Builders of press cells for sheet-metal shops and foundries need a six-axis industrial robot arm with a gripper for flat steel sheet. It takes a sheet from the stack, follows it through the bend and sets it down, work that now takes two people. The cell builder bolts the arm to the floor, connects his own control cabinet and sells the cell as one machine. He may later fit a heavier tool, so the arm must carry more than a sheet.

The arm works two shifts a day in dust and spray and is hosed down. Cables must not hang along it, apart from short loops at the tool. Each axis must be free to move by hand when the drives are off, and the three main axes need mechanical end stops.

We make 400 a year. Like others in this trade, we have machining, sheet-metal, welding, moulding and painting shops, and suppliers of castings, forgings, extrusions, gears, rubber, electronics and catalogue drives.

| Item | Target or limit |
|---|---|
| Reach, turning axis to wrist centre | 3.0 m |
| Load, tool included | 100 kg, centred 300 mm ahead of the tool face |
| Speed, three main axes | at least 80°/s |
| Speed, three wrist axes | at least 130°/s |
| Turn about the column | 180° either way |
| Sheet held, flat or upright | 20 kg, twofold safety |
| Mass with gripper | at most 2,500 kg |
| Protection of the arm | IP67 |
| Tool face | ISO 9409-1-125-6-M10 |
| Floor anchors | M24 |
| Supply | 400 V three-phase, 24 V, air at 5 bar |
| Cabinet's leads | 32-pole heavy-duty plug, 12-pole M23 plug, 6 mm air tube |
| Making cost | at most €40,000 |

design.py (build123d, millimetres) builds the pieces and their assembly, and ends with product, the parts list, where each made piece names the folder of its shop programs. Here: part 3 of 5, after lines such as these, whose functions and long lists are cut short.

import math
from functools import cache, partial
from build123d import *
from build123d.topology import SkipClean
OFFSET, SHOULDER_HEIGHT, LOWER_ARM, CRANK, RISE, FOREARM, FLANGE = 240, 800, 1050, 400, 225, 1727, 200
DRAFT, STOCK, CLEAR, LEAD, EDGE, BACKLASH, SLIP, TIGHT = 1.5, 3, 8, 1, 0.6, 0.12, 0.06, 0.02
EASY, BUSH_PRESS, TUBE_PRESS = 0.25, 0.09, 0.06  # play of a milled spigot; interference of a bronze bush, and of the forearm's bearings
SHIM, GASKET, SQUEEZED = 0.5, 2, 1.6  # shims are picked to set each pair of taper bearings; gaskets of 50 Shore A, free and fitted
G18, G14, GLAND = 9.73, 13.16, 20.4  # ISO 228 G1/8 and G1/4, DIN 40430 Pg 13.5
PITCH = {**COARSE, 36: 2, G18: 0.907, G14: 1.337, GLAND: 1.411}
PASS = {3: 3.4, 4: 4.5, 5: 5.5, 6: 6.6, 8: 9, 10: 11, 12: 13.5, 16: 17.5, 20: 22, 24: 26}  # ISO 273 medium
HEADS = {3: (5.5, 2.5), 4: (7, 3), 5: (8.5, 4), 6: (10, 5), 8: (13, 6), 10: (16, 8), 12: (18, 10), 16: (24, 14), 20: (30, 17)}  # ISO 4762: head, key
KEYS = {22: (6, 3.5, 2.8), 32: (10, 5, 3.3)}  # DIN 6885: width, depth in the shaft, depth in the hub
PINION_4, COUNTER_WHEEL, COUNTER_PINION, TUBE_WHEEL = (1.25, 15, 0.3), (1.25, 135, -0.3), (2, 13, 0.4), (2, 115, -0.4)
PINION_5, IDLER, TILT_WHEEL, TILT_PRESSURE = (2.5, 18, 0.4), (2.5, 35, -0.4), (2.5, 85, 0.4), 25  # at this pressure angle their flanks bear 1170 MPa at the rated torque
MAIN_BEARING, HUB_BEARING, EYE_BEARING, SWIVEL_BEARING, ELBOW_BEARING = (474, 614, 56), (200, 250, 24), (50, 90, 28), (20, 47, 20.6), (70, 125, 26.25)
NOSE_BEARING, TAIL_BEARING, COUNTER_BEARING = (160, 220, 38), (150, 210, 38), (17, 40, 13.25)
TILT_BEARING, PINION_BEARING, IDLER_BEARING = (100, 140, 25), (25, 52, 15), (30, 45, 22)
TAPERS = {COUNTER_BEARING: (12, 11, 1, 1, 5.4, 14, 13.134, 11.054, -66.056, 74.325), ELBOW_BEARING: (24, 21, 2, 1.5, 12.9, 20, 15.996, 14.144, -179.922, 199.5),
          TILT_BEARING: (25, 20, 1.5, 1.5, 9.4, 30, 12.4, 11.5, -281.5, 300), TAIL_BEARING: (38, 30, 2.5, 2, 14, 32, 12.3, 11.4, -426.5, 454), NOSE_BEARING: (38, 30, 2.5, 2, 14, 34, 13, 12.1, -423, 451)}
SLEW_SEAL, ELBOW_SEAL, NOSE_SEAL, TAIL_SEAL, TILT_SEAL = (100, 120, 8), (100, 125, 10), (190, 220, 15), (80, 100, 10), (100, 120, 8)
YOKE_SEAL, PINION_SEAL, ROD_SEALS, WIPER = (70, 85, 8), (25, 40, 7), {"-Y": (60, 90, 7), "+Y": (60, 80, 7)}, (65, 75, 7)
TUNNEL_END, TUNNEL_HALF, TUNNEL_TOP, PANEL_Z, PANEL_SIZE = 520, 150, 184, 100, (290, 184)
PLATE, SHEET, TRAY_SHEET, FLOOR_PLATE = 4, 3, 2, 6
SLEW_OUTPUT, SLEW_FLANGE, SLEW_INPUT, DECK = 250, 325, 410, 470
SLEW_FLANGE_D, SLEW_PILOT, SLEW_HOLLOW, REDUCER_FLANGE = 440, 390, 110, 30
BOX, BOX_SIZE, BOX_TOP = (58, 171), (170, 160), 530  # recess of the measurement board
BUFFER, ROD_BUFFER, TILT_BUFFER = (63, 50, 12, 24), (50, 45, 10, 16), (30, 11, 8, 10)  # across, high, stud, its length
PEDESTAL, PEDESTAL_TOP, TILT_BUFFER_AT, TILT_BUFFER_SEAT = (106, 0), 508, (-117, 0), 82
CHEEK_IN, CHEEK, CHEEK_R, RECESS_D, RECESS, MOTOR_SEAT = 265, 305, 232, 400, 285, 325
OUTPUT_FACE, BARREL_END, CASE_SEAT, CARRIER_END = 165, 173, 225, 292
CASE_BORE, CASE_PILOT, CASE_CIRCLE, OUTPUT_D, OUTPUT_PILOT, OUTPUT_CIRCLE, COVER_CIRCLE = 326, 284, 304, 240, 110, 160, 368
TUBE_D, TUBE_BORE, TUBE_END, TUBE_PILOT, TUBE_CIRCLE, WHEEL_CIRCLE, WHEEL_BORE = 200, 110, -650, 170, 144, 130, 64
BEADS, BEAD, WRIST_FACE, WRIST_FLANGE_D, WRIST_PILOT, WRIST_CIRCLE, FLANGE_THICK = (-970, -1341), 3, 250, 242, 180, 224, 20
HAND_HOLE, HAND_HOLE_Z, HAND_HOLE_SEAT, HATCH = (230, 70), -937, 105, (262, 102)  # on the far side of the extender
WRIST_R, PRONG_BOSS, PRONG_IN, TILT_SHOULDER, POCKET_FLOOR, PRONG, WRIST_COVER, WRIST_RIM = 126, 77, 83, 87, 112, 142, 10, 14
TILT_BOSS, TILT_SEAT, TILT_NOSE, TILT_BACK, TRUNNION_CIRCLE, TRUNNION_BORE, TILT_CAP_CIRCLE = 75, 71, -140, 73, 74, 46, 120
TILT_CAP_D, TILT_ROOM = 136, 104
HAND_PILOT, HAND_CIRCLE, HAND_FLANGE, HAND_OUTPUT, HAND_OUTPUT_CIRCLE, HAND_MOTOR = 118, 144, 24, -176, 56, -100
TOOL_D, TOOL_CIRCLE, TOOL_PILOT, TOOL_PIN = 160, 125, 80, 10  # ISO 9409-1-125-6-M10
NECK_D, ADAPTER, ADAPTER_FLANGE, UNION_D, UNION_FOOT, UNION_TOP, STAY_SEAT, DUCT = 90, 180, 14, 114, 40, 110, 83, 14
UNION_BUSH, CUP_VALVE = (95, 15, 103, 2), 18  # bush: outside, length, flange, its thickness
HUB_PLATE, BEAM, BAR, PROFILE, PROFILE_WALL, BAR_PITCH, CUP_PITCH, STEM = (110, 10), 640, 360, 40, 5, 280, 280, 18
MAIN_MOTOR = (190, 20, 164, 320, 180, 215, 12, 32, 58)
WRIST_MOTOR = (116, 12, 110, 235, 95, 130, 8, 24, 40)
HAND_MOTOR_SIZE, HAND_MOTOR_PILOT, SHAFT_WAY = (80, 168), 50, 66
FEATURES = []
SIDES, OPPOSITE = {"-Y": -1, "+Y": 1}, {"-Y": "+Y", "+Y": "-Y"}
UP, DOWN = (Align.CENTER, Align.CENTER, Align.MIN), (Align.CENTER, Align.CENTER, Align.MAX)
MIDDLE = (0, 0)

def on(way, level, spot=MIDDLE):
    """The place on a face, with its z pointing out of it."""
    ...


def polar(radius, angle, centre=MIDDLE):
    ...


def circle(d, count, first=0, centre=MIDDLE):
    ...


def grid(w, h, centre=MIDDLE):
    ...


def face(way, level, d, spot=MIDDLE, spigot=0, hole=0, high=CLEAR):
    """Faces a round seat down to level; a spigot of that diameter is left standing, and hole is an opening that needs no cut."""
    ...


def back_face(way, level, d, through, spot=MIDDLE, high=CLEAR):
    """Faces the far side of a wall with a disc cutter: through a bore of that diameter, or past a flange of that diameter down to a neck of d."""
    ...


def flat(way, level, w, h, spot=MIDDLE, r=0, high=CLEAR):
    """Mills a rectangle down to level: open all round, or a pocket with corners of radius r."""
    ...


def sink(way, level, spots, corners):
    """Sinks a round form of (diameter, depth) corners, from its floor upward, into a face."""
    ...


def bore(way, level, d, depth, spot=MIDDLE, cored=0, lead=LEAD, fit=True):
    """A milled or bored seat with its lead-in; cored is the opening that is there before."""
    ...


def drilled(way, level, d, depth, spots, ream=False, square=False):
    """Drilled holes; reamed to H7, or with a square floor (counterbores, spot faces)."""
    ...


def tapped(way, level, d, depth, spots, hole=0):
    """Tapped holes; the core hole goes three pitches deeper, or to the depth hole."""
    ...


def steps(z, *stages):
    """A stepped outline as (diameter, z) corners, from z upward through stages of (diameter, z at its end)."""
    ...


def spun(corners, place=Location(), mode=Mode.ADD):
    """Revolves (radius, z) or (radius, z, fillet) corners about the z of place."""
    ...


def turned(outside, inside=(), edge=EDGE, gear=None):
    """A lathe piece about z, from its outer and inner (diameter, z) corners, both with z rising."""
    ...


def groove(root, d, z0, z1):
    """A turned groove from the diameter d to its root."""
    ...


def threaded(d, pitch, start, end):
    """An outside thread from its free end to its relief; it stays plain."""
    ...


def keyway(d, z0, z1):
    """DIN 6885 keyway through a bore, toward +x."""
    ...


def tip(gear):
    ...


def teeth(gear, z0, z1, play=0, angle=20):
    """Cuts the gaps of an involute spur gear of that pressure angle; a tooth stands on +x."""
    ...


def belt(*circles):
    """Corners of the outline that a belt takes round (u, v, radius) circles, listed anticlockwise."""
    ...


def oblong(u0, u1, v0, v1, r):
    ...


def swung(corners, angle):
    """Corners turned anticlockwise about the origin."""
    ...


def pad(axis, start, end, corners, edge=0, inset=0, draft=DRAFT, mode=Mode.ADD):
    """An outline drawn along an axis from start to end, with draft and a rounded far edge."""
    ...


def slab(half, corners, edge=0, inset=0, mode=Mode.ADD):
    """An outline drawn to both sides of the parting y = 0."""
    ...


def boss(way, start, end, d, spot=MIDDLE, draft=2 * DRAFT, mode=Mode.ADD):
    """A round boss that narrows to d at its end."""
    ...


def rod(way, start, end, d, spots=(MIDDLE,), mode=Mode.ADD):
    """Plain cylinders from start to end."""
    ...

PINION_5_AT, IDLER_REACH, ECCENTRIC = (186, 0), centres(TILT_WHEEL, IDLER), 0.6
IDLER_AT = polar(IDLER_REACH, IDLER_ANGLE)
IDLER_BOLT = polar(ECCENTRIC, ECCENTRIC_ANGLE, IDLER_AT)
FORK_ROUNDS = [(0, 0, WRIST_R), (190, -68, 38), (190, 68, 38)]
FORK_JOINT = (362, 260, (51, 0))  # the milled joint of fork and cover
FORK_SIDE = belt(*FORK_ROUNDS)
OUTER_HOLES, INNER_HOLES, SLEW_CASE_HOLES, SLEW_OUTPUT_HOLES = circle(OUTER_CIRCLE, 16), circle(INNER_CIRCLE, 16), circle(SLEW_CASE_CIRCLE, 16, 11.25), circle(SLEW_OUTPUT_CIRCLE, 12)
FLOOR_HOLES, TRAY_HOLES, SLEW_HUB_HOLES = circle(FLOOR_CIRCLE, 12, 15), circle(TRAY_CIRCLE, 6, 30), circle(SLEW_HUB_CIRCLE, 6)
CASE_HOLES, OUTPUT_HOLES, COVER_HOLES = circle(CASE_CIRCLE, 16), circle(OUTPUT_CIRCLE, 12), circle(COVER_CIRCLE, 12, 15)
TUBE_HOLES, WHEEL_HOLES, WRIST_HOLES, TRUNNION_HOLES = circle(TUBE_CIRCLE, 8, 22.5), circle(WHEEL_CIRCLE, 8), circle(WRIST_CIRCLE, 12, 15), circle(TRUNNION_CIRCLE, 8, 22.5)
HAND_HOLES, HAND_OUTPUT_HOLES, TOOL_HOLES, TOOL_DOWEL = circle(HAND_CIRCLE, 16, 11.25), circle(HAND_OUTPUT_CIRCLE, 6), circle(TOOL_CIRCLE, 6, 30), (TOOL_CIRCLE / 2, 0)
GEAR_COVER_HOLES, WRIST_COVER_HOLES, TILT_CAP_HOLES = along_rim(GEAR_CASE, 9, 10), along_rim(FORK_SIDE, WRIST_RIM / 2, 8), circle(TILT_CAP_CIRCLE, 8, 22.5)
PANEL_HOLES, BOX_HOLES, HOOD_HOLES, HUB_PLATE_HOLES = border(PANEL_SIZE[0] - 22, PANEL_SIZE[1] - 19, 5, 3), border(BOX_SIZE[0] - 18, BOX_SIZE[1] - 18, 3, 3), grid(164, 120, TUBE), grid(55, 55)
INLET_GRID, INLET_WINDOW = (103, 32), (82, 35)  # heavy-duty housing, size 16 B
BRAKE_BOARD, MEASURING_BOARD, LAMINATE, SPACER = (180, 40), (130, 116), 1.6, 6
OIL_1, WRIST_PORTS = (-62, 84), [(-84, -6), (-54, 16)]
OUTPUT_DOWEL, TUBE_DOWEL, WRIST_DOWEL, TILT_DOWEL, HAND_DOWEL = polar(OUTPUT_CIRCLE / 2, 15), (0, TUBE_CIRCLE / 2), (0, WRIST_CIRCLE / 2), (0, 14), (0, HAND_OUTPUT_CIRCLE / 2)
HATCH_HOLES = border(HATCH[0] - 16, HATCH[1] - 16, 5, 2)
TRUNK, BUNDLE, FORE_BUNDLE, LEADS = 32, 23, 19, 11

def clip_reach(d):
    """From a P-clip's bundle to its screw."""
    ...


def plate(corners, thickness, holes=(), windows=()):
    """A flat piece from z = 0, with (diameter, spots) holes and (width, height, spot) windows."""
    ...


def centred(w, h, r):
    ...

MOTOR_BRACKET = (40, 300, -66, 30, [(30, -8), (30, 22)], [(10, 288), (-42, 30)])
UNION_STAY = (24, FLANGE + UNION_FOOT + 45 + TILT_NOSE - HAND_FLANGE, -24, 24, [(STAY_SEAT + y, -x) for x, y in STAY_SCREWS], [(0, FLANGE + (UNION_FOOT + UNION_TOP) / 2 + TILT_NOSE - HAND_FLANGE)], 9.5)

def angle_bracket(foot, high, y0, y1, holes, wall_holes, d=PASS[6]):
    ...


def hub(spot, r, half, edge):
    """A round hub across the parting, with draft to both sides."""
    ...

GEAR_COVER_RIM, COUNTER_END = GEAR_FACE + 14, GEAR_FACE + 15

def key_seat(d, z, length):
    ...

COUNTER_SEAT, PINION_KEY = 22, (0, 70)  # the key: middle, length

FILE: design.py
def make_counter_wheel():  # shrunk on its shaft
    with BuildPart() as wheel:
        end = COUNTER_END - COUNTER_BEARING[2]
        turned(steps(239, (44, 243), (tip(COUNTER_WHEEL), 261), (44, end - 3), (31, end)), steps(239, (COUNTER_SEAT, end)), gear=COUNTER_WHEEL)
        teeth(COUNTER_WHEEL, 243, 261)
    return wheel.part


def make_roll_pinion():  # from the motor's flange; drawn on warm by the shaft's centre thread, it holds ten times the peak torque
    with BuildPart() as pinion:
        turned(steps(6, (36, 46), (tip(PINION_4), 83)), steps(6, (WRIST_MOTOR[7] - 1.5 * TIGHT, 42), (10, 83)), 0.4, gear=PINION_4)
        groove(16.2, tip(PINION_4), 46, 61)  # run-out for the hob
        teeth(PINION_4, 61, 83)
    return pinion.part


EXTENDER_END = WRIST_FACE - FOREARM


@cache
def extender_body():  # z runs along the arm toward the rear, y to the far side
    r = TUBE_D / 2
    with BuildPart() as body:
        beads = [corner for z in sorted(BEADS) for corner in ((r - 1, z - 20, 8), (r + BEAD, z - 12, 8), (r + BEAD, z + 12, 8), (r - 1, z + 20, 8))]
        spun([(0, EXTENDER_END - STOCK), (WRIST_FLANGE_D / 2, EXTENDER_END - STOCK), (WRIST_FLANGE_D / 2, EXTENDER_END + FLANGE_THICK + 2), (r - 2, EXTENDER_END + FLANGE_THICK + 3), *beads,
              (r - 1, TUBE_END - 40, 8), (r + 3, TUBE_END - 32, 8), (r + 3, TUBE_END + STOCK), (TUBE_PILOT / 2 + STOCK, TUBE_END + STOCK), (TUBE_PILOT / 2 + STOCK, TUBE_END + 6 + STOCK), (0, TUBE_END + 6 + STOCK)])
        pad("Y", 80, HAND_HOLE_SEAT + STOCK, [(*spot, 12) for spot in grid(HATCH[1] + 2, HATCH[0] + 2, (0, HAND_HOLE_Z))])
    return body.part


@cache
def extender_room():
    with BuildPart() as room:
        spun([(0, EXTENDER_END - 90), (87, EXTENDER_END - 85), (87, TUBE_END - FLANGE_THICK - 2), (TUBE_BORE / 2, TUBE_END - FLANGE_THICK - 2), (TUBE_BORE / 2, TUBE_END + 85), (0, TUBE_END + 90)])
        pad("Y", 60, HAND_HOLE_SEAT + 30, [(*spot, 16) for spot in grid(HAND_HOLE[1] + 2, HAND_HOLE[0] + 2, (0, HAND_HOLE_Z))])
    return room.part


def make_extender():
    with BuildPart() as tube:
        add(extender_body())
        add(extender_room(), mode=Mode.SUBTRACT)
        face("-Z", EXTENDER_END, WRIST_FLANGE_D + 4, hole=170)
        bore("-Z", EXTENDER_END, WRIST_PILOT, 8, cored=172)
        back_face("-Z", EXTENDER_END + FLANGE_THICK, TUBE_D - 2, WRIST_FLANGE_D, high=5)
        drilled("-Z", EXTENDER_END, PASS[10], FLANGE_THICK + 1, WRIST_HOLES)
        face("+Z", TUBE_END + 6, TUBE_PILOT + 12, hole=TUBE_BORE - 4)
        face("+Z", TUBE_END, TUBE_D + 14, spigot=TUBE_PILOT - EASY)
        back_face("+Z", TUBE_END - FLANGE_THICK, 168, TUBE_BORE, high=5)
        drilled("+Z", TUBE_END + 6, PASS[12], FLANGE_THICK + 7, TUBE_HOLES)
        drilled("+Z", TUBE_END + 6, 10, 13, swung([TUBE_DOWEL], 90), ream=True)
        drilled("-Z", EXTENDER_END, 8, 11, swung([WRIST_DOWEL], 90), ream=True)
        flat("+Y", HAND_HOLE_SEAT, HATCH[1] + 6, HATCH[0] + 6, (0, HAND_HOLE_Z))
        tapped("+Y", HAND_HOLE_SEAT, 5, 10, [(x, HAND_HOLE_Z + z) for z, x in HATCH_HOLES])
    return tube.part


def make_hatch():  # over the plugs and the clip of the wrist
    with BuildPart() as cover:
        plate(centred(*HATCH, 12), SHEET, [(PASS[5], HATCH_HOLES)])
    return cover.part


# ---------------------------------------------------------------- wrist
BEVEL_D, BEVEL_SEAT, BEVEL_FLANGE, BEVEL_NECK = 130, WRIST_FACE + 6, (170, 12), 80  # pilot; flange and its thickness; planetary stage and motor adapter
BEVEL_HEAD, BEVEL_HUBS, CROWN_WHEEL = (110, 60), (72, 100), 92  # across and wide
BEVEL_HOLES = [polar(76, side * angle) for side in (-1, 1) for angle in (65, 90, 115)]
# The leads of motor 6 lie round the trunnion like a clock spring, from a clip on it to one on the fork
TRUNNION_END, LOOP_R, LOOP_START, LOOP_END, LOOP_END_ANGLE = POCKET_FLOOR + 7, 59.5, -45, (130, -62), -62
HOSE_DUCT, HOSE_DUCT_ROOF, DUCT_PORTS = oblong(-58, 196, -42, 42, 30), 24, [(20, -9), (-20, 9)]
IDLER_SEAT, IDLER_SPIGOT, IDLER_SUNK, IDLER_WASHER, IDLER_HEAD = 109, 20, 12, 3, 128


@cache
def wrist_fork_body():
    with BuildPart() as body:
        slab(PRONG + STOCK, FORK_SIDE, inset=-PRONG * math.tan(math.radians(DRAFT)))
        spun([(0, 185), (100, 185), (108, 220, 6), (WRIST_FLANGE_D / 2, 226, 4), (WRIST_FLANGE_D / 2, WRIST_FACE + STOCK), (WRIST_PILOT / 2 + STOCK, WRIST_FACE + STOCK),
              (WRIST_PILOT / 2 + STOCK, BEVEL_SEAT + STOCK), (0, BEVEL_SEAT + STOCK)], on("+X", 0))
        for side in SIDES.values():
            pad("Y", side * (PRONG + STOCK), side * (POCKET_FLOOR - 1), FORK_SIDE, 2.2, WRIST_RIM - 1, mode=Mode.SUBTRACT)
    return body.part


def bevel_head(place, room=0):
    """The head of the angle gearbox, round its crown wheel."""
    (d, wide), (hubs, long) = BEVEL_HEAD, BEVEL_HUBS
    half = [(0, long / 2 + room), (hubs / 2 + room, long / 2 + room), (d / 2 + room, wide / 2 + room)]
    spun([*[(r, -z) for r, z in half], *half[::-1]], place)


@cache
def wrist_fork_room():
    with BuildPart() as room:
        slab(PRONG_IN, [(-180, -175, 10), (210, -175, 10), (110, 0, 50), (210, 175, 10), (-180, 175, 10)], 3)
        for way, side in SIDES.items():
            boss(OPPOSITE[way], side * (PRONG_IN + 1), side * PRONG_BOSS, TILT_BEARING[1], mode=Mode.SUBTRACT)  # holds the seal
        boss("+Y", -PRONG_IN - 1, -70, 24, IDLER_AT, mode=Mode.SUBTRACT)
        bevel_head(on("+Y", 0, PINION_5_AT), 3)
        spun([(0, 149), (40, 149), (87, 175, 12), (87, 230, 8), (BEVEL_D / 2 - STOCK, 230), (BEVEL_D / 2 - STOCK, 340), (0, 343)], on("+X", 0))
    return room.part


def make_wrist_fork():
    with BuildPart() as fork:
        add(wrist_fork_body())
        add(wrist_fork_room(), mode=Mode.SUBTRACT)
        for way, side in SIDES.items():
            flat(way, side * PRONG, *FORK_JOINT)
            bore(way, side * (POCKET_FLOOR - 1), TILT_BEARING[1] - TIGHT, POCKET_FLOOR - 1 - TILT_SHOULDER)
            bore(way, side * TILT_SHOULDER, TILT_SEAL[1], TILT_SHOULDER - PRONG_BOSS + 1)
            tapped(way, side * PRONG, 5, 12, WRIST_COVER_HOLES)
        bore("-Y", 1 - POCKET_FLOOR, PINION_BEARING[1] - TIGHT, PINION_BEARING[2], PINION_5_AT, lead=0.4)
        bore("-Y", 1 - POCKET_FLOOR + PINION_BEARING[2], PINION_SEAL[1], PINION_SEAL[2] + 0.5, PINION_5_AT, lead=0.5)
        bore("-Y", 1.5 - POCKET_FLOOR + PINION_BEARING[2] + PINION_SEAL[2], 34, 48, PINION_5_AT, lead=0, fit=False)
        face("-Y", -IDLER_SEAT, 50, IDLER_AT, high=4)
        bore("-Y", -IDLER_SEAT, IDLER_SPIGOT, IDLER_SUNK, IDLER_BOLT, lead=0.5)
        tapped("-Y", IDLER_SUNK - IDLER_SEAT, 10, 17, [IDLER_BOLT])
        drilled("-Y", 1 - POCKET_FLOOR, 8, 12, WRIST_PORTS[:1], ream=True)  # gauge hole, under an oil plug
        flat("+Y", 62, 64, 66, (178, -19), 11, POCKET_FLOOR - 60)  # cable way
        face("+Y", POCKET_FLOOR - 2, 40, polar(8, LOOP_END_ANGLE, LOOP_END), high=3)
        tapped("+Y", POCKET_FLOOR - 2, 6, 10, [polar(clip_reach(LEADS), LOOP_END_ANGLE, LOOP_END)])
        face("+X", BEVEL_SEAT, WRIST_PILOT + 12, hole=BEVEL_D - 10)
        face("+X", WRIST_FACE, WRIST_FLANGE_D + 4, spigot=WRIST_PILOT - EASY)
        bore("+X", BEVEL_SEAT, BEVEL_D + SLIP, 30, cored=BEVEL_D - 10)
        flat("+X", BEVEL_SEAT - 32, 30, 40, (70, 0), 10.5, 32)  # cable way
        tapped("+X", BEVEL_SEAT, 8, 16, BEVEL_HOLES)
        tapped("+X", WRIST_FACE, 10, 17, WRIST_HOLES, 20)
        drilled("+X", WRIST_FACE, 8, 11, [WRIST_DOWEL], ream=True)
    return fork.part


@cache
def wrist_cover_body():
    with BuildPart() as body:
        pad("Z", -STOCK, WRIST_COVER, FORK_SIDE, 6)
    return body.part


def cover_seats(top, ports):
    drilled("+Z", WRIST_COVER, 9.5, 5, WRIST_COVER_HOLES, square=True)
    drilled("+Z", top, 22, 2, ports, square=True)
    flat("-Z", 0, *FORK_JOINT)
    drilled("+Z", WRIST_COVER - 5, PASS[5], 8, WRIST_COVER_HOLES)
    tapped("+Z", top - 2, G14, 12, ports)


def make_wrist_cover():
    with BuildPart() as cover:
        add(wrist_cover_body())
        cover_seats(WRIST_COVER, WRIST_PORTS)
    return cover.part


@cache
def cable_cover_body():
    with BuildPart() as body:
        add(wrist_cover_body())
        pad("Z", WRIST_COVER / 2, HOSE_DUCT_ROOF + WRIST_COVER, HOSE_DUCT, 10)
        fillet(body.faces().filter_by(Plane.XY).filter_by_position(Axis.Z, WRIST_COVER - 1, WRIST_COVER + 1)[0].inner_wires()[0].edges(), 4)
    return body.part


@cache
def cable_cover_room():
    with BuildPart() as room:
        for end in (HOSE_DUCT_ROOF, -25):
            pad("Z", -STOCK, end, HOSE_DUCT, 5, 7)
    return room.part


def make_cable_cover():  # its duct takes the gripper's hose and cable past the loop of motor 6
    with BuildPart() as cover:
        add(cable_cover_body())
        add(cable_cover_room(), mode=Mode.SUBTRACT)
        cover_seats(HOSE_DUCT_ROOF + WRIST_COVER, DUCT_PORTS)
    return cover.part


GEAR_IN, GEAR_OUT, TRUNNION_HEADS = POCKET_FLOOR + 1, PRONG - 1, 109  # z runs outward from the wrist's middle plane


def trunnion_holes(top):
    drilled("+Z", top, 18, top - TRUNNION_HEADS, TRUNNION_HOLES, square=True)
    drilled("+Z", TRUNNION_HEADS, PASS[10], TRUNNION_HEADS - TILT_SEAT + 0.2, TRUNNION_HOLES)


def make_tilt_wheel():
    with BuildPart() as wheel:
        turned(steps(TILT_SEAT, (TILT_BEARING[0] + TIGHT, POCKET_FLOOR), (114, GEAR_IN), (tip(TILT_WHEEL), GEAR_OUT)), gear=TILT_WHEEL)
        trunnion_holes(GEAR_OUT)
        drilled("+Z", GEAR_OUT, 10.1, GEAR_OUT - TILT_SEAT + 0.2, [TILT_DOWEL])
        drilled("+Z", GEAR_OUT, 8, GEAR_OUT - GEAR_IN + 1, WRIST_PORTS[:1], ream=True)  # gauge hole
        teeth(TILT_WHEEL, GEAR_IN, GEAR_OUT, angle=TILT_PRESSURE)
    return wheel.part


def make_trunnion():  # hollow for the leads of motor 6
    with BuildPart() as trunnion:
        turned(steps(TILT_SEAT, (TILT_BEARING[0] + TIGHT, POCKET_FLOOR + SHIM), (114, TRUNNION_END)), steps(TILT_SEAT, (TRUNNION_BORE, TRUNNION_END)), 1.5)
        trunnion_holes(TRUNNION_END)
        tapped("+Z", TRUNNION_END, 6, 10, [polar(LOOP_R - clip_reach(LEADS), 180 - LOOP_START)])
    return trunnion.part


def make_idler():
    with BuildPart() as idler:
        seat = IDLER_SEAT + 2 * IDLER_WASHER + 0.5
        turned(steps(GEAR_IN, (tip(IDLER), GEAR_OUT)), steps(GEAR_IN, (49, seat), (IDLER_BEARING[1] - 1.5 * TIGHT, seat + IDLER_BEARING[2] - 1), (49, GEAR_OUT)), 0.4, gear=IDLER)
        teeth(IDLER, GEAR_IN, GEAR_OUT, angle=TILT_PRESSURE)
    return idler.part


def make_idler_pin():  # turned on its eccentric spigot, it takes the play out of both meshes; its screw then locks it
    top, foot = PRONG - 0.5, IDLER_SEAT - IDLER_SUNK + 1
    with BuildPart() as pin:
        turned(steps(foot, (IDLER_SPIGOT + 2, IDLER_SEAT), (IDLER_BEARING[0], IDLER_SEAT + 2 * IDLER_WASHER + IDLER_BEARING[2] + 0.4), (44, top)), steps(foot, (11.5, top)), 0.5)
        drilled("+Z", top, 18, top - IDLER_HEAD, [MIDDLE], square=True)
        drilled("+Z", top, 4, 3, circle(30, 2))  # for a pin spanner
        face("-Z", IDLER_SEAT, IDLER_SPIGOT + 26, (ECCENTRIC, 0), IDLER_SPIGOT - TIGHT, high=IDLER_SUNK - 1)
    return pin.part


def make_tilt_pinion():  # its shaft runs into the hollow output of the bevel gearbox, and the cover keeps it in by its nose
    with BuildPart() as pinion:
        turned(steps(-42, (22, 84), (PINION_BEARING[0] + TIGHT, POCKET_FLOOR - 1), (32, GEAR_IN), (tip(PINION_5), GEAR_OUT), (16, PRONG + 0.5)), edge=0.5, gear=PINION_5)
        key_seat(22, *PINION_KEY)
        teeth(PINION_5, GEAR_IN, GEAR_OUT, angle=TILT_PRESSURE)
    return pinion.part


@cache
def tilt_housing_body():
    with BuildPart() as body:
        spun([(0, TILT_NOSE - STOCK), (79.5, TILT_NOSE - STOCK), (79.5, TILT_NOSE + 36, 10), (69, TILT_NOSE + 62, 20), (68, TILT_BACK + STOCK), (0, TILT_BACK + STOCK)], on("+X", 0))
        hub(MIDDLE, 58, TILT_BOSS + CLEAR, 0)
        for side in (-1, 1):
            slab(16, oblong(TILT_NOSE + 1, TILT_NOSE + 45, *sorted((side * 70, side * (TILT_BUFFER_SEAT + STOCK))), 2))
    return body.part


@cache
def tilt_housing_room():
    with BuildPart() as room:
        spun([(0, TILT_NOSE - 63), (TILT_ROOM / 2, TILT_NOSE - 60), (TILT_ROOM / 2, TILT_BACK + 60), (0, TILT_BACK + 63)], on("+X", 0))
    return room.part

def make_tilt_housing():
    with BuildPart() as housing:
        add(tilt_housing_body())
        add(tilt_housing_room(), mode=Mode.SUBTRACT)
        face("-X", TILT_NOSE, 164, hole=100)
        bore("-X", TILT_NOSE, HAND_PILOT + SLIP, HAND_MOTOR - TILT_NOSE + 1, cored=100)
        tapped("-X", TILT_NOSE, 6, 15, HAND_HOLES)
        face("+X", TILT_BACK, 142, hole=100)
        tapped("+X", TILT_BACK, 5, 12, TILT_CAP_HOLES)
        for way, side in SIDES.items():
            face(way, side * TILT_BOSS, 122, high=11)
            bore(way, side * TILT_BOSS, TILT_BEARING[0] + SLIP, TILT_BOSS - TILT_SEAT, lead=0.5)
            tapped(way, side * TILT_SEAT, 10, 14.5, TRUNNION_HOLES, 17)
        bore("+Y", TILT_SEAT, TRUNNION_BORE, 27, fit=False)
        drilled("-Y", -TILT_SEAT, 10, 13, [TILT_DOWEL], ream=True)
        drilled("+Y", 79.5, 4, 3, [(TILT_NOSE + 24, 0)])  # zero mark of axis 6
        for way, side in (("-Z", -1), ("+Z", 1)):
            flat(way, side * TILT_BUFFER_SEAT, 50, 36, TILT_BUFFER_AT)
            tapped(way, side * TILT_BUFFER_SEAT, TILT_BUFFER[2], TILT_BUFFER[3] + 2, [TILT_BUFFER_AT])
    return housing.part


def make_tilt_cap():
    with BuildPart() as cap:
        plate(TILT_CAP_D, PLATE, [(PASS[5], TILT_CAP_HOLES)])
    return cap.part


# Flat gaskets: outline, opening, screw, screw holes
PANEL_GASKET = (centred(*PANEL_SIZE, 8), centred(2 * TUNNEL_HALF - 60, PANEL_SIZE[1] - 42, 6), 6, PANEL_HOLES)
BOARD_GASKET = (centred(*BOX_SIZE, 12), centred(MEASURING_BOARD[0] + 8, MEASURING_BOARD[1] + 8, 10), 5, BOX_HOLES)
WRIST_GASKET = (FORK_SIDE, belt(*[(x, z, r - WRIST_RIM) for x, z, r in FORK_ROUNDS]), 5, WRIST_COVER_HOLES)
TILT_GASKET = (TILT_CAP_D, TILT_ROOM, 5, TILT_CAP_HOLES)
HATCH_GASKET = (centred(*HATCH, 12), centred(*HAND_HOLE, 16), 5, HATCH_HOLES)


def gasket(outside, opening, screw, holes):
    with BuildPart() as sheet:
        plate(outside, GASKET, [(PASS[screw], holes)])
        if isinstance(opening, list):
            pad("Z", 0, GASKET, opening, draft=0, mode=Mode.SUBTRACT)
        else:
            rod("+Z", 0, GASKET, opening, mode=Mode.SUBTRACT)
    return sheet.part


def make_panel_gasket():
    return gasket(*PANEL_GASKET)


def make_board_gasket():
    return gasket(*BOARD_GASKET)


def make_wrist_gasket():
    return gasket(*WRIST_GASKET)


def make_tilt_gasket():
    return gasket(*TILT_GASKET)


def make_hatch_gasket():
    return gasket(*HATCH_GASKET)


def make_tool_flange():  # ISO 9409-1-125-6-M10, its face on z = 0
    with BuildPart() as flange:
        back = -FLANGE - HAND_OUTPUT
        turned(steps(back - 4, (32 - SLIP, back), (100, back + 4), (TOOL_D, 0)), steps(back - 4, (20, -8), (TOOL_PILOT, 0)), 1)
        drilled("+Z", -8, 17, 9, HAND_OUTPUT_HOLES, square=True)
        drilled("+Z", -17, PASS[10], -17 - back + 0.5, HAND_OUTPUT_HOLES)
        tapped("+Z", 0, 10, 14, TOOL_HOLES, 17)
        drilled("+Z", 0, TOOL_PIN, 12, [TOOL_DOWEL], ream=True)
        drilled("+Z", -8, 6, -7 - back, [HAND_DOWEL], ream=True)
        drilled("+Y", TOOL_D / 2, 4, 3, [(0, -10)])  # zero mark
    return flange.part


# ---------------------------------------------------------------- gripper; its welded frame is the vacuum duct
UNION_Z = (UNION_FOOT + UNION_TOP) / 2
UNION_SEALS, UNION_CORD, UNION_GROOVE = (UNION_Z - 13, UNION_Z + 13), 3, 86.5
BEAM_Z = ADAPTER + HUB_PLATE[1] + PROFILE / 2
BARS, CUPS = (-BAR_PITCH, 0, BAR_PITCH), (-CUP_PITCH / 2, CUP_PITCH / 2)
CUP_LIPS = BEAM_Z + 1.5 * PROFILE + STEM + CUP_VALVE + 28


def make_gripper_adapter():  # the vacuum passes from the union's groove through its middle to the frame
    with BuildPart() as adapter:
        turned(steps(-6, (TOOL_PILOT - SLIP, 0), (TOOL_D - 10, ADAPTER_FLANGE), (UNION_BUSH[2], UNION_FOOT - UNION_BUSH[3] - 0.2), (NECK_D - 0.1, ADAPTER)), edge=1)
        for z in UNION_SEALS:
            groove(NECK_D - 4.8, NECK_D, z - 2, z + 2)
        groove(NECK_D - 10, NECK_D, UNION_Z - 6, UNION_Z + 6)
        groove(UNION_GROOVE, NECK_D, UNION_TOP + UNION_BUSH[3] + 0.2, UNION_TOP + UNION_BUSH[3] + 3.35)  # DIN 471
        drilled("-Z", 0, PASS[10], ADAPTER_FLANGE + 4, TOOL_HOLES)
        drilled("-Z", 0, TOOL_PIN + 0.1, ADAPTER_FLANGE + 4, [TOOL_DOWEL])
        tapped("+Z", ADAPTER, 8, 18, HUB_PLATE_HOLES)
        drilled("+Z", ADAPTER, 23, 2, [MIDDLE], square=True)  # for the O-ring
        drilled("+Z", ADAPTER - 2, DUCT, ADAPTER - UNION_Z + 6, [MIDDLE])
        drilled("+Y", NECK_D / 2 - 5, 10, NECK_D / 2 - 5, [(0, UNION_Z)])
    return adapter.part


def make_air_union():  # stands still with the tilt housing, and runs on two bushes; a key passes it to the adapter's screws
    seat, deep = UNION_BUSH[:2]
    with BuildPart() as ring:
        turned(steps(UNION_FOOT, (UNION_D, UNION_TOP)), steps(UNION_FOOT, (seat, UNION_FOOT + deep), (NECK_D + 0.3, UNION_TOP - deep), (seat, UNION_TOP)), 1)
        tapped("+Y", UNION_D / 2, G14, 16, [(0, UNION_Z)], 20)
        drilled("-Y", -UNION_D / 2, 8, 8, [(0, UNION_Z)], ream=True)
    return ring.part


def make_union_stay():
    return angle_bracket(*UNION_STAY)


def make_hub_plate():
    with BuildPart() as hub_plate:
        plate(centred(HUB_PLATE[0], HUB_PLATE[0], 12), HUB_PLATE[1])
        drilled("+Z", HUB_PLATE[1], PASS[8], HUB_PLATE[1] + 4, HUB_PLATE_HOLES)
        drilled("+Z", HUB_PLATE[1], DUCT, HUB_PLATE[1] + 5, [MIDDLE])
    return hub_plate.part


def box_tube(axis, length):
    pad(axis, -length / 2, length / 2, centred(PROFILE, PROFILE, 0), draft=0)
    pad(axis, -length / 2, length / 2, centred(PROFILE, PROFILE, 0), inset=PROFILE_WALL, draft=0, mode=Mode.SUBTRACT)


def make_gripper_beam():
    with BuildPart() as beam:
        box_tube("Y", BEAM)
        drilled("+Z", PROFILE / 2, DUCT, 12, [(0, y) for y in BARS])
        drilled("-Z", -PROFILE / 2, DUCT, 12, [MIDDLE])
    return beam.part


def make_gripper_bar():
    with BuildPart() as bar:
        box_tube("X", BAR)
        drilled("-Z", -PROFILE / 2, DUCT, 12, [MIDDLE])
        drilled("+Z", PROFILE / 2, DUCT, 12, [(x, 0) for x in CUPS])
    return bar.part


def make_cup_stem():
    with BuildPart() as stem:
        turned(steps(-PROFILE_WALL, (13.9, 0), (22, STEM)))
        tapped("+Z", STEM, G14, 10, [MIDDLE])
        drilled("+Z", STEM, 6, STEM + PROFILE_WALL + 3, [MIDDLE])
    return stem.part


def make_screw(d, length):
    head, key = HEADS[d]
    with BuildPart() as screw:
        spun([(0, -length), (d / 2, -length), (d / 2, 0), (head / 2, 0), (head / 2, 0.9 * d), (head / 2 - 0.1 * d, d), (0, d)])
        with BuildSketch(Plane.XY.offset(d)):
            RegularPolygon(key / 2, 6, major_radius=False)
        extrude(amount=-0.55 * d, mode=Mode.SUBTRACT)
    return screw.part


def make_round(outside, inside=(), hexagon=None, socket=0):
    """A plain round piece, with a hexagon (across flats, from, to) or a key socket in its top."""
    with BuildPart() as piece:
        turned(outside, inside, 0)
        if hexagon:
            with BuildSketch(Plane.XY.offset(hexagon[1])):
                RegularPolygon(hexagon[0] / 2, 6, major_radius=False)
                Circle(max(d for d, _ in inside) / 2, mode=Mode.SUBTRACT)
            extrude(amount=hexagon[2] - hexagon[1])
        if socket:
            with BuildSketch(Plane.XY.offset(outside[-1][1])):
                RegularPolygon(socket / 2, 6, major_radius=False)
            extrude(amount=-socket, mode=Mode.SUBTRACT)
    return piece.part


def make_ring(d, outside, width):
    return make_round(steps(0, (outside, width)), steps(0, (d, width)))


def make_bearing_ring(size, outer):
    """One ring of a sealed bearing on z = 0; balls or rollers are a band on the inner ring."""
    r, big, width = size[0] / 2, size[1] / 2, size[2]
    at = lambda share, height, gap=0: (r + share * (big - r) + gap, height * width)
    track = [at(share, height, 0.04 * outer) for share, height in ((0.68, 0.25), (0.8, 0.4), (0.8, 0.6), (0.68, 0.75))]
    with BuildPart() as ring:
        spun([at(1, 0), at(0.68, 0, 0.04), *track, at(0.68, 1, 0.04), at(1, 1)] if outer else [at(0, 0), at(0.35, 0), at(0.35, 0.25), *track, at(0.35, 0.75), at(0.35, 1), at(0, 1)])
    return ring.part


def make_taper_ring(size, outer):
    """The cup of a taper roller bearing, its back on z = 0, or its cone with rollers and cage."""
    d, outside, width = size
    cone, cup, cone_corner, cup_corner, roller, count, angle, lean, apex, reach = TAPERS[size]
    tan = lambda degrees: math.tan(math.radians(degrees))
    low, high, cage, flare = width - 0.87 * cone, width - 0.19 * cone, (d + outside) / 4 + 0.2 * roller, 0.41 * cone * tan(lean)
    small, large = ((z - apex) * tan(2 * lean - angle) + 0.05 for z in (low, high))
    with BuildPart() as ring:
        if outer:
            spun([(0.04 - apex * tan(angle), 0), (outside / 2, 0, cup_corner), (outside / 2, cup), (0.04 + (cup - apex) * tan(angle), cup)])
        else:
            spun([(cage + side * flare - inward * 0.12 * roller, (low + high) / 2 + side * 0.41 * cone) for side, inward in ((-1, 0), (1, 0), (1, 1), (-1, 1))])
            with PolarLocations(0, count), Locations(Pos(0, 0, apex) * Rot(0, lean, 0) * Pos(0, 0, reach)):
                Cone((reach - 0.34 * cone) * tan(angle - lean), (reach + 0.34 * cone) * tan(angle - lean), 0.68 * cone)
            spun([(d / 2, width - cone), (small + 0.12 * roller, width - cone), (small + 0.12 * roller, low), (small, low), (large, high), (large + 0.35 * roller, high),
                  (large + 0.35 * roller, width), (d / 2, width, cone_corner)])
    return ring.part


def make_main_bearing_ring(outer):
    r, big, width = MAIN_BEARING[0] / 2, MAIN_BEARING[1] / 2, MAIN_BEARING[2]
    race = (r + big) / 2 + 0.05 * outer
    track = [(race, 2), (race, width / 2 - 10), (race + 10, width / 2), (race, width / 2 + 10), (race, width - 2)]
    with BuildPart() as ring:
        if outer:
            spun([(big, 0), (race + 2, 0), *track, (big, width - 2)])
            tapped("-Z", 0, 12, 30, OUTER_HOLES)
        else:
            spun([(r, 2), *track, (race - 2, width), (r, width)])
            sink("-Z", 2, INNER_HOLES, [(PASS[12], width), (PASS[12], 14), (19, 14), (19, 0)])
    return ring.part


def make_seal(d, outside, width):
    """A lip seal with its air side on z = 0."""
    r, room = d / 2, (outside - d) / 2
    with BuildPart() as seal:
        spun([(r + a * room, b * width) for a, b in ((0.22, 0), (1, 0), (1, 1), (0.74, 1), (0.72, 0.28), (0.34, 0.28), (0.34, 0.95), (0.22, 0.95), (0, 0.72), (0.2, 0.28))])
    return seal.part


def make_o_ring(d, cord, squeezed):
    """An O-ring on a middle diameter d, as it lies squeezed to that radial width."""
    with BuildPart() as ring:
        spun(oblong((d - squeezed) / 2, (d + squeezed) / 2, -cord / 2, cord / 2, min(cord, squeezed) / 2 - 0.02))
    return ring.part


def make_lock_nut(d, pitch, outside, width):
    with BuildPart() as nut:
        turned(steps(0, (outside, width)), steps(0, (d, width)))
        with PolarLocations(outside / 2, 4):
            Box(6, 7, width, align=UP, mode=Mode.SUBTRACT)
        FEATURES.append(dict(kind="tapped", way="+Z", level=width, d=d, pitch=pitch, depth=width, spots=[MIDDLE]))
    return nut.part


def make_circlip(d, outside, width):
    with BuildPart() as clip:
        add(make_ring(d, outside, width))
        with Locations((d / 2, 0)):
            Box(24, 12, width, align=UP, mode=Mode.SUBTRACT)
    return clip.part


def make_key(length):  # DIN 6885 A 6 x 6
    with BuildPart() as key:
        plate(centred(5.98, length - 0.1, 2.95), 6)
    return key.part


def make_clip(d):
    """A rubber-lined P-clip on z = 0, round a bundle along y."""
    with BuildPart() as clip:
        plate(oblong(0, clip_reach(d) + 7, -7.5, 7.5, 2), 2, [(6.4, [(clip_reach(d), 0)])])
        rod("+Y", -8, 8, d + 3.6, [(0, d / 2 + 2)])
        rod("+Y", -8, 8, d, [(0, d / 2 + 2)], Mode.SUBTRACT)
    return clip.part


def rotor_stages(body, length, shaft, gap):
    """From the rear: resolver, brake disc, bearing journal, magnet rotor, bearing journal."""
    play = 0.05 * bool(gap)
    return steps(-0.93 * length - gap, (0.25 * body + gap, -0.86 * length + gap), (shaft + gap, -0.78 * length - gap), (0.6 * body + gap, -0.75 * length + gap), (shaft + 3 + play, -0.64 * length - play),
                 (0.5 * body + gap, -0.14 * length + play), (shaft + 3 + play, 4))


def make_motor_shaft(body, length, shaft, out, keyed=False):
    with BuildPart() as rotor:
        turned([*rotor_stages(body, length, shaft, 0), *steps(4, (shaft, out))], edge=0)
        if keyed:
            with Locations((shaft / 2 - 1, 0, 10)):
                Box(8, KEYS[shaft][0] - 0.02, out - 14, align=UP)
    return rotor.part


def octagon(flats, diagonal, r):
    short = diagonal / math.sqrt(2) - flats / 2
    return [(*polar(math.hypot(flats / 2, short), 90 * k + side * math.degrees(math.atan2(short, flats / 2))), r) for k in range(4) for side in (-1, 1)]


def motor_case(size):
    flange, thick, body, length, pilot, bolts, screw, shaft, _ = size
    diagonal = bolts - HEADS[screw][0] - 10
    pad("Z", 0, -thick, centred(flange, flange, flange / 9), draft=0)
    rod("+Z", 0, 4, pilot)
    pad("Z", -thick, -0.8 * length, octagon(body, diagonal, 10), 2, draft=0)
    pad("Z", -0.8 * length, -length, octagon(body, diagonal, 16), 8, 3, draft=0)  # cover of brake and resolver
    rod("+Z", -thick, 0, PASS[screw], circle(bolts, 4, 45), Mode.SUBTRACT)
    add(make_round(rotor_stages(body, length, shaft, 1)), mode=Mode.SUBTRACT)


MAIN_SOCKETS, MAIN_MOUTH = {"power": (-17, -70), "resolver": (21, -70)}, -114
WRIST_SOCKETS, WRIST_MOUTH = {"power": (-18, -22), "resolver": (16, -26)}, -WRIST_MOTOR[3] - 12
HAND_MOUTH, MOTOR_BRACKET_AT = (-44, 44.5, 0), Plane((0, -4, -WRIST_MOTOR[3]), x_dir=(0, 1, 0), z_dir=(0, 0, -1)).location * Pos(0, -7)


def make_main_motor():
    with BuildPart() as motor:
        motor_case(MAIN_MOTOR)
        pad("Y", -80, -100, oblong(-39, 39, -96, -44, 6), 3, draft=0)  # terminal box
        for d, spot in zip((23, 12), MAIN_SOCKETS.values()):
            rod("+Y", -100, MAIN_MOUTH, d, [spot])
        pad("Z", -MAIN_MOTOR[3], -MAIN_MOTOR[3] - 2, centred(58, 64, 4), draft=0)  # rating plate
    return motor.part


def make_wrist_motor():
    with BuildPart() as motor:
        motor_case(WRIST_MOTOR)
        for d, spot in zip((17, 12), WRIST_SOCKETS.values()):
            rod("+Z", -WRIST_MOTOR[3], WRIST_MOUTH, d, [spot])
        tapped("-Z", -WRIST_MOTOR[3], 6, 12, [tuple((MOTOR_BRACKET_AT * Pos(*spot)).position)[:2] for spot in MOTOR_BRACKET[4]])
    return motor.part


HAND_MOTOR_HOLES = circle(90, 4, 45)


def make_hand_motor():
    body, length = HAND_MOTOR_SIZE
    with BuildPart() as motor:
        pad("Z", 0, -8, centred(body, body, 14), draft=0)
        turned(steps(-length, (body - 4, -8)), edge=3)
        rod("+Z", 0, 3, HAND_MOTOR_PILOT)
        pad("Z", -20, HAND_MOTOR - HAND_MOUTH[0], oblong(-12, 12, 30, HAND_MOUTH[1] + 6, 6), draft=0)  # its angled gland lays the leads rearward along the case
        rod("+Z", -8, 0, PASS[6], HAND_MOTOR_HOLES, Mode.SUBTRACT)
        add(make_round(rotor_stages(body, length, 16, 1)), mode=Mode.SUBTRACT)
    return motor.part


def make_slew_reducer(part):  # z is the height over the floor
    low = SLEW_FLANGE - REDUCER_FLANGE
    carrier = lambda gap, start, end: steps(start, (300 + gap, 272 - gap / 2), (340 + gap, 362 + gap / 2), (300 + gap, end))
    with BuildPart() as piece:
        if part == "case":
            turned(steps(258, (370, low), (SLEW_FLANGE_D, SLEW_FLANGE), (SLEW_PILOT, SLEW_FLANGE + 27), (370, 376)), carrier(0.1, 258, 376), 0)
            rod("+Z", low, SLEW_FLANGE, PASS[12], SLEW_CASE_HOLES, Mode.SUBTRACT)
        elif part == "output":
            turned(carrier(0, SLEW_OUTPUT, 386), steps(SLEW_OUTPUT, (SLEW_HOLLOW, 340), (170.1, 360.05), (156.1, 386)), 0)
            tapped("-Z", SLEW_OUTPUT, 16, 28, SLEW_OUTPUT_HOLES)
            tapped("-Z", SLEW_OUTPUT, 8, 16, SLEW_HUB_HOLES)
        else:
            turned(steps(340.05, (170, 360), (156, SLEW_INPUT)), steps(340.05, (118, SLEW_INPUT)), 0)
            tapped("+Z", SLEW_INPUT, 8, 16, SLEW_HUB_HOLES)
    return piece.part


def make_arm_reducer(part):  # z runs outward from the arm's middle plane
    top = CASE_SEAT + REDUCER_FLANGE
    carrier = lambda gap, start, end: steps(start, (OUTPUT_D + gap, 188 - gap / 2), (260 + gap, 270 + gap / 2), (OUTPUT_D + gap, end))
    with BuildPart() as piece:
        if part == "case":
            turned(steps(BARREL_END + 1, (CASE_PILOT, CASE_SEAT), (CASE_BORE - 1, top), (CASE_PILOT - 6, 282)), carrier(0.1, BARREL_END + 1, 282), 0)
            rod("+Z", CASE_SEAT, top, PASS[12], CASE_HOLES, Mode.SUBTRACT)
        elif part == "output":
            turned(carrier(0, OUTPUT_FACE, CARRIER_END), steps(OUTPUT_FACE, (OUTPUT_PILOT, OUTPUT_FACE + 6), (0, 226), (30.1, 260), (52, CARRIER_END)), 0)
            rod("+Z", OUTPUT_FACE, CARRIER_END, PASS[16], OUTPUT_HOLES, Mode.SUBTRACT)
            drilled("-Z", OUTPUT_FACE, 10, 13, [OUTPUT_DOWEL])
        else:
            turned(steps(226.2, (30, 261), (50, MOTOR_SEAT - 4.2)), steps(226.2, (0, MOTOR_SEAT - MAIN_MOTOR[8]), (MAIN_MOTOR[7] - TIGHT, MOTOR_SEAT - 4.2)), 0)
            keyway(MAIN_MOTOR[7], MOTOR_SEAT - MAIN_MOTOR[8], MOTOR_SEAT)
    return piece.part


def make_bevel_gearbox(part):  # about the crossing of its shafts: input along x, hollow output along z
    seat, half = BEVEL_SEAT - PINION_5_AT[0], BEVEL_HUBS[1] / 2
    back = seat + BEVEL_NECK
    sleeve = lambda gap: steps(-half, (35 + gap, 12 - gap / 2), (CROWN_WHEEL + 20 * gap, 28 + gap / 2), (35 + gap, half))
    with BuildPart() as piece:
        if part == "case":
            rod("+X", seat, seat + BEVEL_FLANGE[1], BEVEL_FLANGE[0])
            split(bisect_by=Plane.XY.offset(-BEVEL_D / 2 - 1))  # the cables pass this flat
            bevel_head(Location())
            rod("+X", 0, seat, BEVEL_HUBS[1] - 10)
            rod("+X", seat - 14, seat, BEVEL_D)
            rod("+X", seat, back, WRIST_MOTOR[2])
            pad("X", back - 22, back, centred(WRIST_MOTOR[0], WRIST_MOTOR[0], 13), draft=0)
            rod("+X", seat, seat + BEVEL_FLANGE[1], PASS[8], [(z, -y) for y, z in BEVEL_HOLES], Mode.SUBTRACT)
            sink("+X", back, [MIDDLE], [(34.1, back - CROWN_WHEEL / 2 + 1), (34.1, 5), (WRIST_MOTOR[4] + SLIP, 5), (WRIST_MOTOR[4] + SLIP, 0)])
            tapped("+X", back, WRIST_MOTOR[6], 16, circle(WRIST_MOTOR[5], 4, 45))
            add(make_round(sleeve(0.1)), mode=Mode.SUBTRACT)
        elif part == "output":
            turned(sleeve(0), steps(-half, (22, half)), 0)
            keyway(22, -half, half)
        else:
            rod("+X", CROWN_WHEEL / 2 + 0.5, back - 6, 34)
            rod("+X", back - WRIST_MOTOR[8] - 1, back, WRIST_MOTOR[7] - 1.5 * TIGHT, mode=Mode.SUBTRACT)
    return piece.part


def make_hand_reducer(part):  # z runs from the wrist's centre toward the flange
    back, seat, out = -HAND_MOTOR, -TILT_NOSE, -HAND_OUTPUT
    with BuildPart() as piece:
        if part == "case":
            turned(steps(back, (HAND_PILOT, seat), (159, seat + HAND_FLANGE)), [(HAND_MOTOR_PILOT + 4, back), *steps(back + 2, (HAND_MOTOR_PILOT + TIGHT, back + 4), (28, 119.95), (106.1, 158.05), (100.1, seat + HAND_FLANGE))], 0)
            rod("+Z", seat, seat + HAND_FLANGE, PASS[6], HAND_HOLES, Mode.SUBTRACT)
            tapped("-Z", back, 6, 13, HAND_MOTOR_HOLES)
        elif part == "output":
            turned(steps(120, (106, 158), (100, out)), steps(120, (26.1, 142), (0, out - 5), (32, out)), 0)
            tapped("+Z", out, 10, 16, HAND_OUTPUT_HOLES)
            drilled("+Z", out, 6, 11, [HAND_DOWEL])
        else:
            turned(steps(back + 4, (26, 141)), steps(back + 4, (16 - 1.5 * TIGHT, 131), (0, 141)), 0)
    return piece.part


def make_threaded(d, reach, outside, inside=(), **more):
    """A round piece that screws into a port under z = 0."""
    with BuildPart() as piece:
        add(make_round([*steps(-reach, (d, 0)), *outside], inside, **more))
        threaded(d, PITCH[d], -reach, 0)
    return piece.part


def make_power_inlet():
    with BuildPart() as inlet:
        plate(centred(113, 43, 4), 5, [(PASS[4], grid(*INLET_GRID))])
        pad("Z", 5, 29, centred(93.5, 43, 4), draft=0)
        pad("Z", 0, -12, centred(*INLET_WINDOW, 2), inset=0.5, draft=0)
        pad("Z", 29, 16, centred(86, 36, 2), draft=0, mode=Mode.SUBTRACT)
    return inlet.part


def make_air_elbow():
    """A bulkhead elbow that screws into the wrist cover from inside."""
    with BuildPart() as elbow:
        add(make_threaded(G14, WRIST_COVER - 2, steps(0, (17, 4), (13, 20))))
        rod("+Z", -26, 0, 11.4)
        rod("+X", 0, 22, 12, [(0, 13)])
        rod("+Z", -26, 15, 4, mode=Mode.SUBTRACT)
        rod("+X", 0, 22, 3.8, [(0, 13)], Mode.SUBTRACT)
    return elbow.part


EJECTOR_PORTS, EJECTOR_TOP = {"air": (0, 28), "signal": (0, -4)}, 76


def make_ejector():
    """It screws into the union by the swivel nut of its vacuum port."""
    with BuildPart() as unit:
        add(make_threaded(G14, 9, steps(0, (16, 8)), steps(-9, (8.5, 8)), hexagon=(19, 0, 6)))
        pad("Z", 8, EJECTOR_TOP - 12, centred(26, 96, 3), 2, draft=0)
        rod("+Z", EJECTOR_TOP - 12, EJECTOR_TOP, 12, EJECTOR_PORTS.values())
        rod("+Y", -48, -72, 20, [(0, 30)])  # silencer
        rod("+Z", 0, 30, 8.5, mode=Mode.SUBTRACT)
        rod("+Y", -72, 32, 9, [(0, 30)], Mode.SUBTRACT)
        rod("+Z", 30, EJECTOR_TOP, 4, [EJECTOR_PORTS["air"]], Mode.SUBTRACT)
    return unit.part


def make_cup_valve():
    with BuildPart() as valve:
        add(make_threaded(G14, 8, steps(0, (18, CUP_VALVE)), steps(-8, (6, CUP_VALVE)), hexagon=(19, 0, 8)))
        tapped("+Z", CUP_VALVE, G14, 11.6, [MIDDLE], 12)
    return valve.part


SOCKET_MOUTH = 16


def make_board_socket():
    """Its shoulder seals against the underside of the cover, at z = 0."""
    with BuildPart() as socket:
        turned(steps(-SPACER, (20, 0), (16, 9), (14, SOCKET_MOUTH)), edge=0)
        threaded(16, 1.5, 9, 0)
    return socket.part


def make_socket_nut():
    with BuildPart() as nut:
        add(make_round(steps(0, (18, 4)), steps(0, (16, 4)), (19, 0, 4)))
        FEATURES.append(dict(kind="tapped", way="+Z", level=4, d=16, pitch=1.5, depth=4, spots=[MIDDLE]))
    return nut.part


def make_tube_plug():
    with BuildPart() as plug:
        pad("Z", 0, 4, centred(PROFILE, PROFILE, 3), 1.5, draft=0)
        pad("Z", 0, -12, centred(PROFILE, PROFILE, 0), inset=PROFILE_WALL - 0.04, draft=0)  # tight in the tube
    return plug.part


BARB = [(6, -6), (6, -10.5), (7.05, -10.5), (6, -14.1)]


def make_cup_fitting():
    with BuildPart() as fitting:
        spun([(3, 9.5), (G14 / 2 - 0.8, 9.5), (G14 / 2, 8.7), (G14 / 2, -6), *BARB, (6, -15), (3, -15)])
        with BuildSketch():
            RegularPolygon(8.5, 6, major_radius=False)
            Circle(3, mode=Mode.SUBTRACT)
        extrude(amount=-6)
        threaded(G14, PITCH[G14], 0, 9.5)
    return fitting.part


def make_suction_cup():
    with BuildPart() as cup:
        spun([*BARB, (6, -21.5), (26.4, -21.5), (40, -28), (40, -27), (29.3, -18.7), (10, -13.2), (10, -6)])
        with Locations((0, 0, -22.8)), PolarLocations(20, 8):
            Box(11.2, 3.2, 3.9)  # ribs press through the oil, and keep the sheet from being drawn in
    return cup.part


def make_button_cap():  # its membrane carries a plunger that ends just over the switch
    with BuildPart() as cap:
        foot = -PLATE - 0.8
        spun([(0, foot), (2.5, foot), (2.5, 3), (5, 3), (5, foot), (7, foot), (7, -PLATE), (6, -PLATE), (6, 0), (8, 0), (8, 2), (6, 2), (6, 3.8), (3.5, 3.8), (3, 5), (0, 5)])
    return cap.part


def make_shaft_circlip():  # DIN 471 90 x 3
    root, lug, back, gap, wide, hole = UNION_GROOVE / 2, 8.8, 8.2, 9, 7, 3.5
    eyes = [side * (gap + wide) / 2 for side in (-1, 1)]
    with BuildPart() as ring:
        with BuildSketch() as blank:
            with Locations((0, 0.2 * back)):
                Circle(root + 0.8 * back)
            with Locations(*[(x, -0.6 * root) for x in eyes]):
                Rectangle(wide, root + lug, align=DOWN[1:])
            Circle(root + lug, mode=Mode.INTERSECT)
            Circle(root, mode=Mode.SUBTRACT)
            Rectangle(gap, root + 2 * lug, align=DOWN[1:], mode=Mode.SUBTRACT)
            fillet(blank.vertices(), 0.15 * back)
            with Locations(*[(x, -math.sqrt((root + lug - hole) ** 2 - x ** 2)) for x in eyes]):
                Circle(hole / 2, mode=Mode.SUBTRACT)
        extrude(amount=3)
    return ring.part


# ---------------------------------------------------------------- piece lists
ORANGE, DARK = "#d9481c paint", "#1c1a1a paint"
IRON, STEEL, GEAR_STEEL, SHAFT_STEEL, ALLOY, CAST_ALLOY = "ductile iron", "structural steel S355", "case-hardening steel 16MnCr5", "alloy steel 42CrMo4", "aluminium 6061-T6", "aluminium A356"
MADE = {name: (material, finish) for material, finish, names in (
    (IRON, ORANGE, "Base, Frame, Gearbox cover, Lower arm, Crank, Parallel rod, Elbow housing, Extender, Wrist fork, Tilt housing"),
    ("cast iron", ORANGE, "Counterweight"),
    (CAST_ALLOY, ORANGE, "Gear cover, Cable hood, Wrist cover, Cable cover"),
    (STEEL, ORANGE, "Forearm tube, Balancer shell, Balancer foot, Balancer cap, Balancer eye, Tube cap"),
    (STEEL, "zinc steel", "Stop block"),
    (STEEL, "blackened steel", "Cable tube, Crank hub, Guide tube, Piston, Rod plug, Swivel sleeve, Trunnion, Roll stop"),
    (STEEL, "chrome", "Piston rod"),
    ("mild steel S235", ORANGE, "Floor plate, Connector plate, Board cover, Tilt cap, Hatch"),
    ("mild steel S235", "zinc steel", "Deck bracket, Hood bracket, Motor bracket, Trunk hanger, Union stay, Membrane, Zero plate, Crush sleeve"),
    ("steel DC01", "steel", "Tube shim"),
    ("rubber NBR", "black rubber", "Panel gasket, Board gasket, Wrist gasket, Tilt gasket, Hatch gasket"),
    ("steel DC01", DARK, "Guard tray"),
    (GEAR_STEEL, "ground steel", "Centre gear, Slew pinion, Tube wheel, Countershaft, Counter wheel, Roll pinion, Tilt wheel, Idler, Idler pin, Tilt pinion, Rod spacer, Sealing ring"),
    (SHAFT_STEEL, "blackened steel", "Balancer pin, Elbow shaft, Tool flange, Stop dog"),
    (SHAFT_STEEL, ORANGE, "Rod pin"),
    ("phosphor bronze", "bronze", "Guide ring, Guide bush, Piston bush"),
    ("spring steel", "blackened steel", "Outer spring, Inner spring, Core spring"),
    (ALLOY, "black anodised aluminium", "Gripper adapter, Air union"),
    (ALLOY, "aluminium", "Hub plate, Gripper beam, Gripper bar, Cup stem, Button guard"),
    (ALLOY, "#f5b800 paint", "Warning plate"),
    ("FR4", "green plastic", "Measurement board, Brake release board")) for name in names.split(", ")}
BOUGHT = {}  # name: (entry for the product, maker)


def buy(name, sold_as, maker, grams=None, finish="steel", material="steel", **more):
    BOUGHT[name] = ({"bought": sold_as, "finish": finish, **({"material": material, "grams": grams} if grams else {}), **more}, maker)


def buy_bearing(name, sold_as, size, grams):
    for ring, share in (("outer", 0.4), ("inner", 0.6)):
        buy(f"{name} {ring} ring", "{}, {:g} x {:g} x {:g}".format(sold_as, *size), partial(make_taper_ring if size in TAPERS else make_bearing_ring, size, ring == "outer"), round(share * grams), "ground steel", "bearing steel")


def buy_reducer(name, sold_as, maker, *grams):
    for part, mass in zip(("case", "output", "input"), grams):
        buy(f"{name} {part}", sold_as, partial(maker, part), mass)


def buy_motor(name, rating, case, shaft, grams, finish=ORANGE):
    sold_as = f"AC servo motor 400 V {rating}, 3000 rpm, with resolver, thermistor and 24 V spring brake, IP67"
    buy(name, sold_as, case, round(0.75 * grams), finish)
    buy(f"{name} shaft", sold_as, shaft, round(0.25 * grams))


buy_motor("Main motor", "6 kW, 19 N m, 60 N m peak", make_main_motor, partial(make_motor_shaft, *MAIN_MOTOR[2:4], *MAIN_MOTOR[7:], keyed=True), 30000)
buy_motor("Wrist motor", "2.5 kW, 8 N m, 24 N m peak", make_wrist_motor, partial(make_motor_shaft, *WRIST_MOTOR[2:4], *WRIST_MOTOR[7:]), 11000)
buy_motor("Hand motor", "1 kW, 3.2 N m, 9.6 N m peak, angled gland with 2.2 m of screened robot leads", make_hand_motor, partial(make_motor_shaft, *HAND_MOTOR_SIZE, 16, 30), 4200, DARK)
buy_reducer("Slew reducer", "hollow cycloidal reducer size 320, 35.6:1, 3136 N m rated, 7840 N m peak, sealed", make_slew_reducer, 32000, 43000, 4500)
buy_reducer("Arm reducer", "cycloidal reducer size 500, 192.75:1, 4900 N m rated, 12250 N m peak, with main bearings and lip seal", make_arm_reducer, 19000, 37200, 800)
buy_reducer("Bevel gearbox", "two-stage planetary and spiral bevel gearbox size 110, 20:1, 150 N m rated, 225 N m peak, 3 arcmin, sealed, clamping hub, hollow output", make_bevel_gearbox, 8200, 1200, 600)
buy_reducer("Hand reducer", "cycloidal reducer size 42, 81:1, 412 N m rated, 1029 N m peak, with main bearings and lip seal", make_hand_reducer, 2900, 3300, 100)
for ring, grams in (("outer", 22000), ("inner", 21000)):
    buy(f"Main bearing {ring} ring", "sealed bolted crossed roller bearing 474 x 614 x 56, static 680 kN", partial(make_main_bearing_ring, ring == "outer"), grams, "ground steel", "bearing steel")
buy_bearing("Hub bearing", "sealed ball bearing 61840", HUB_BEARING, 2700)
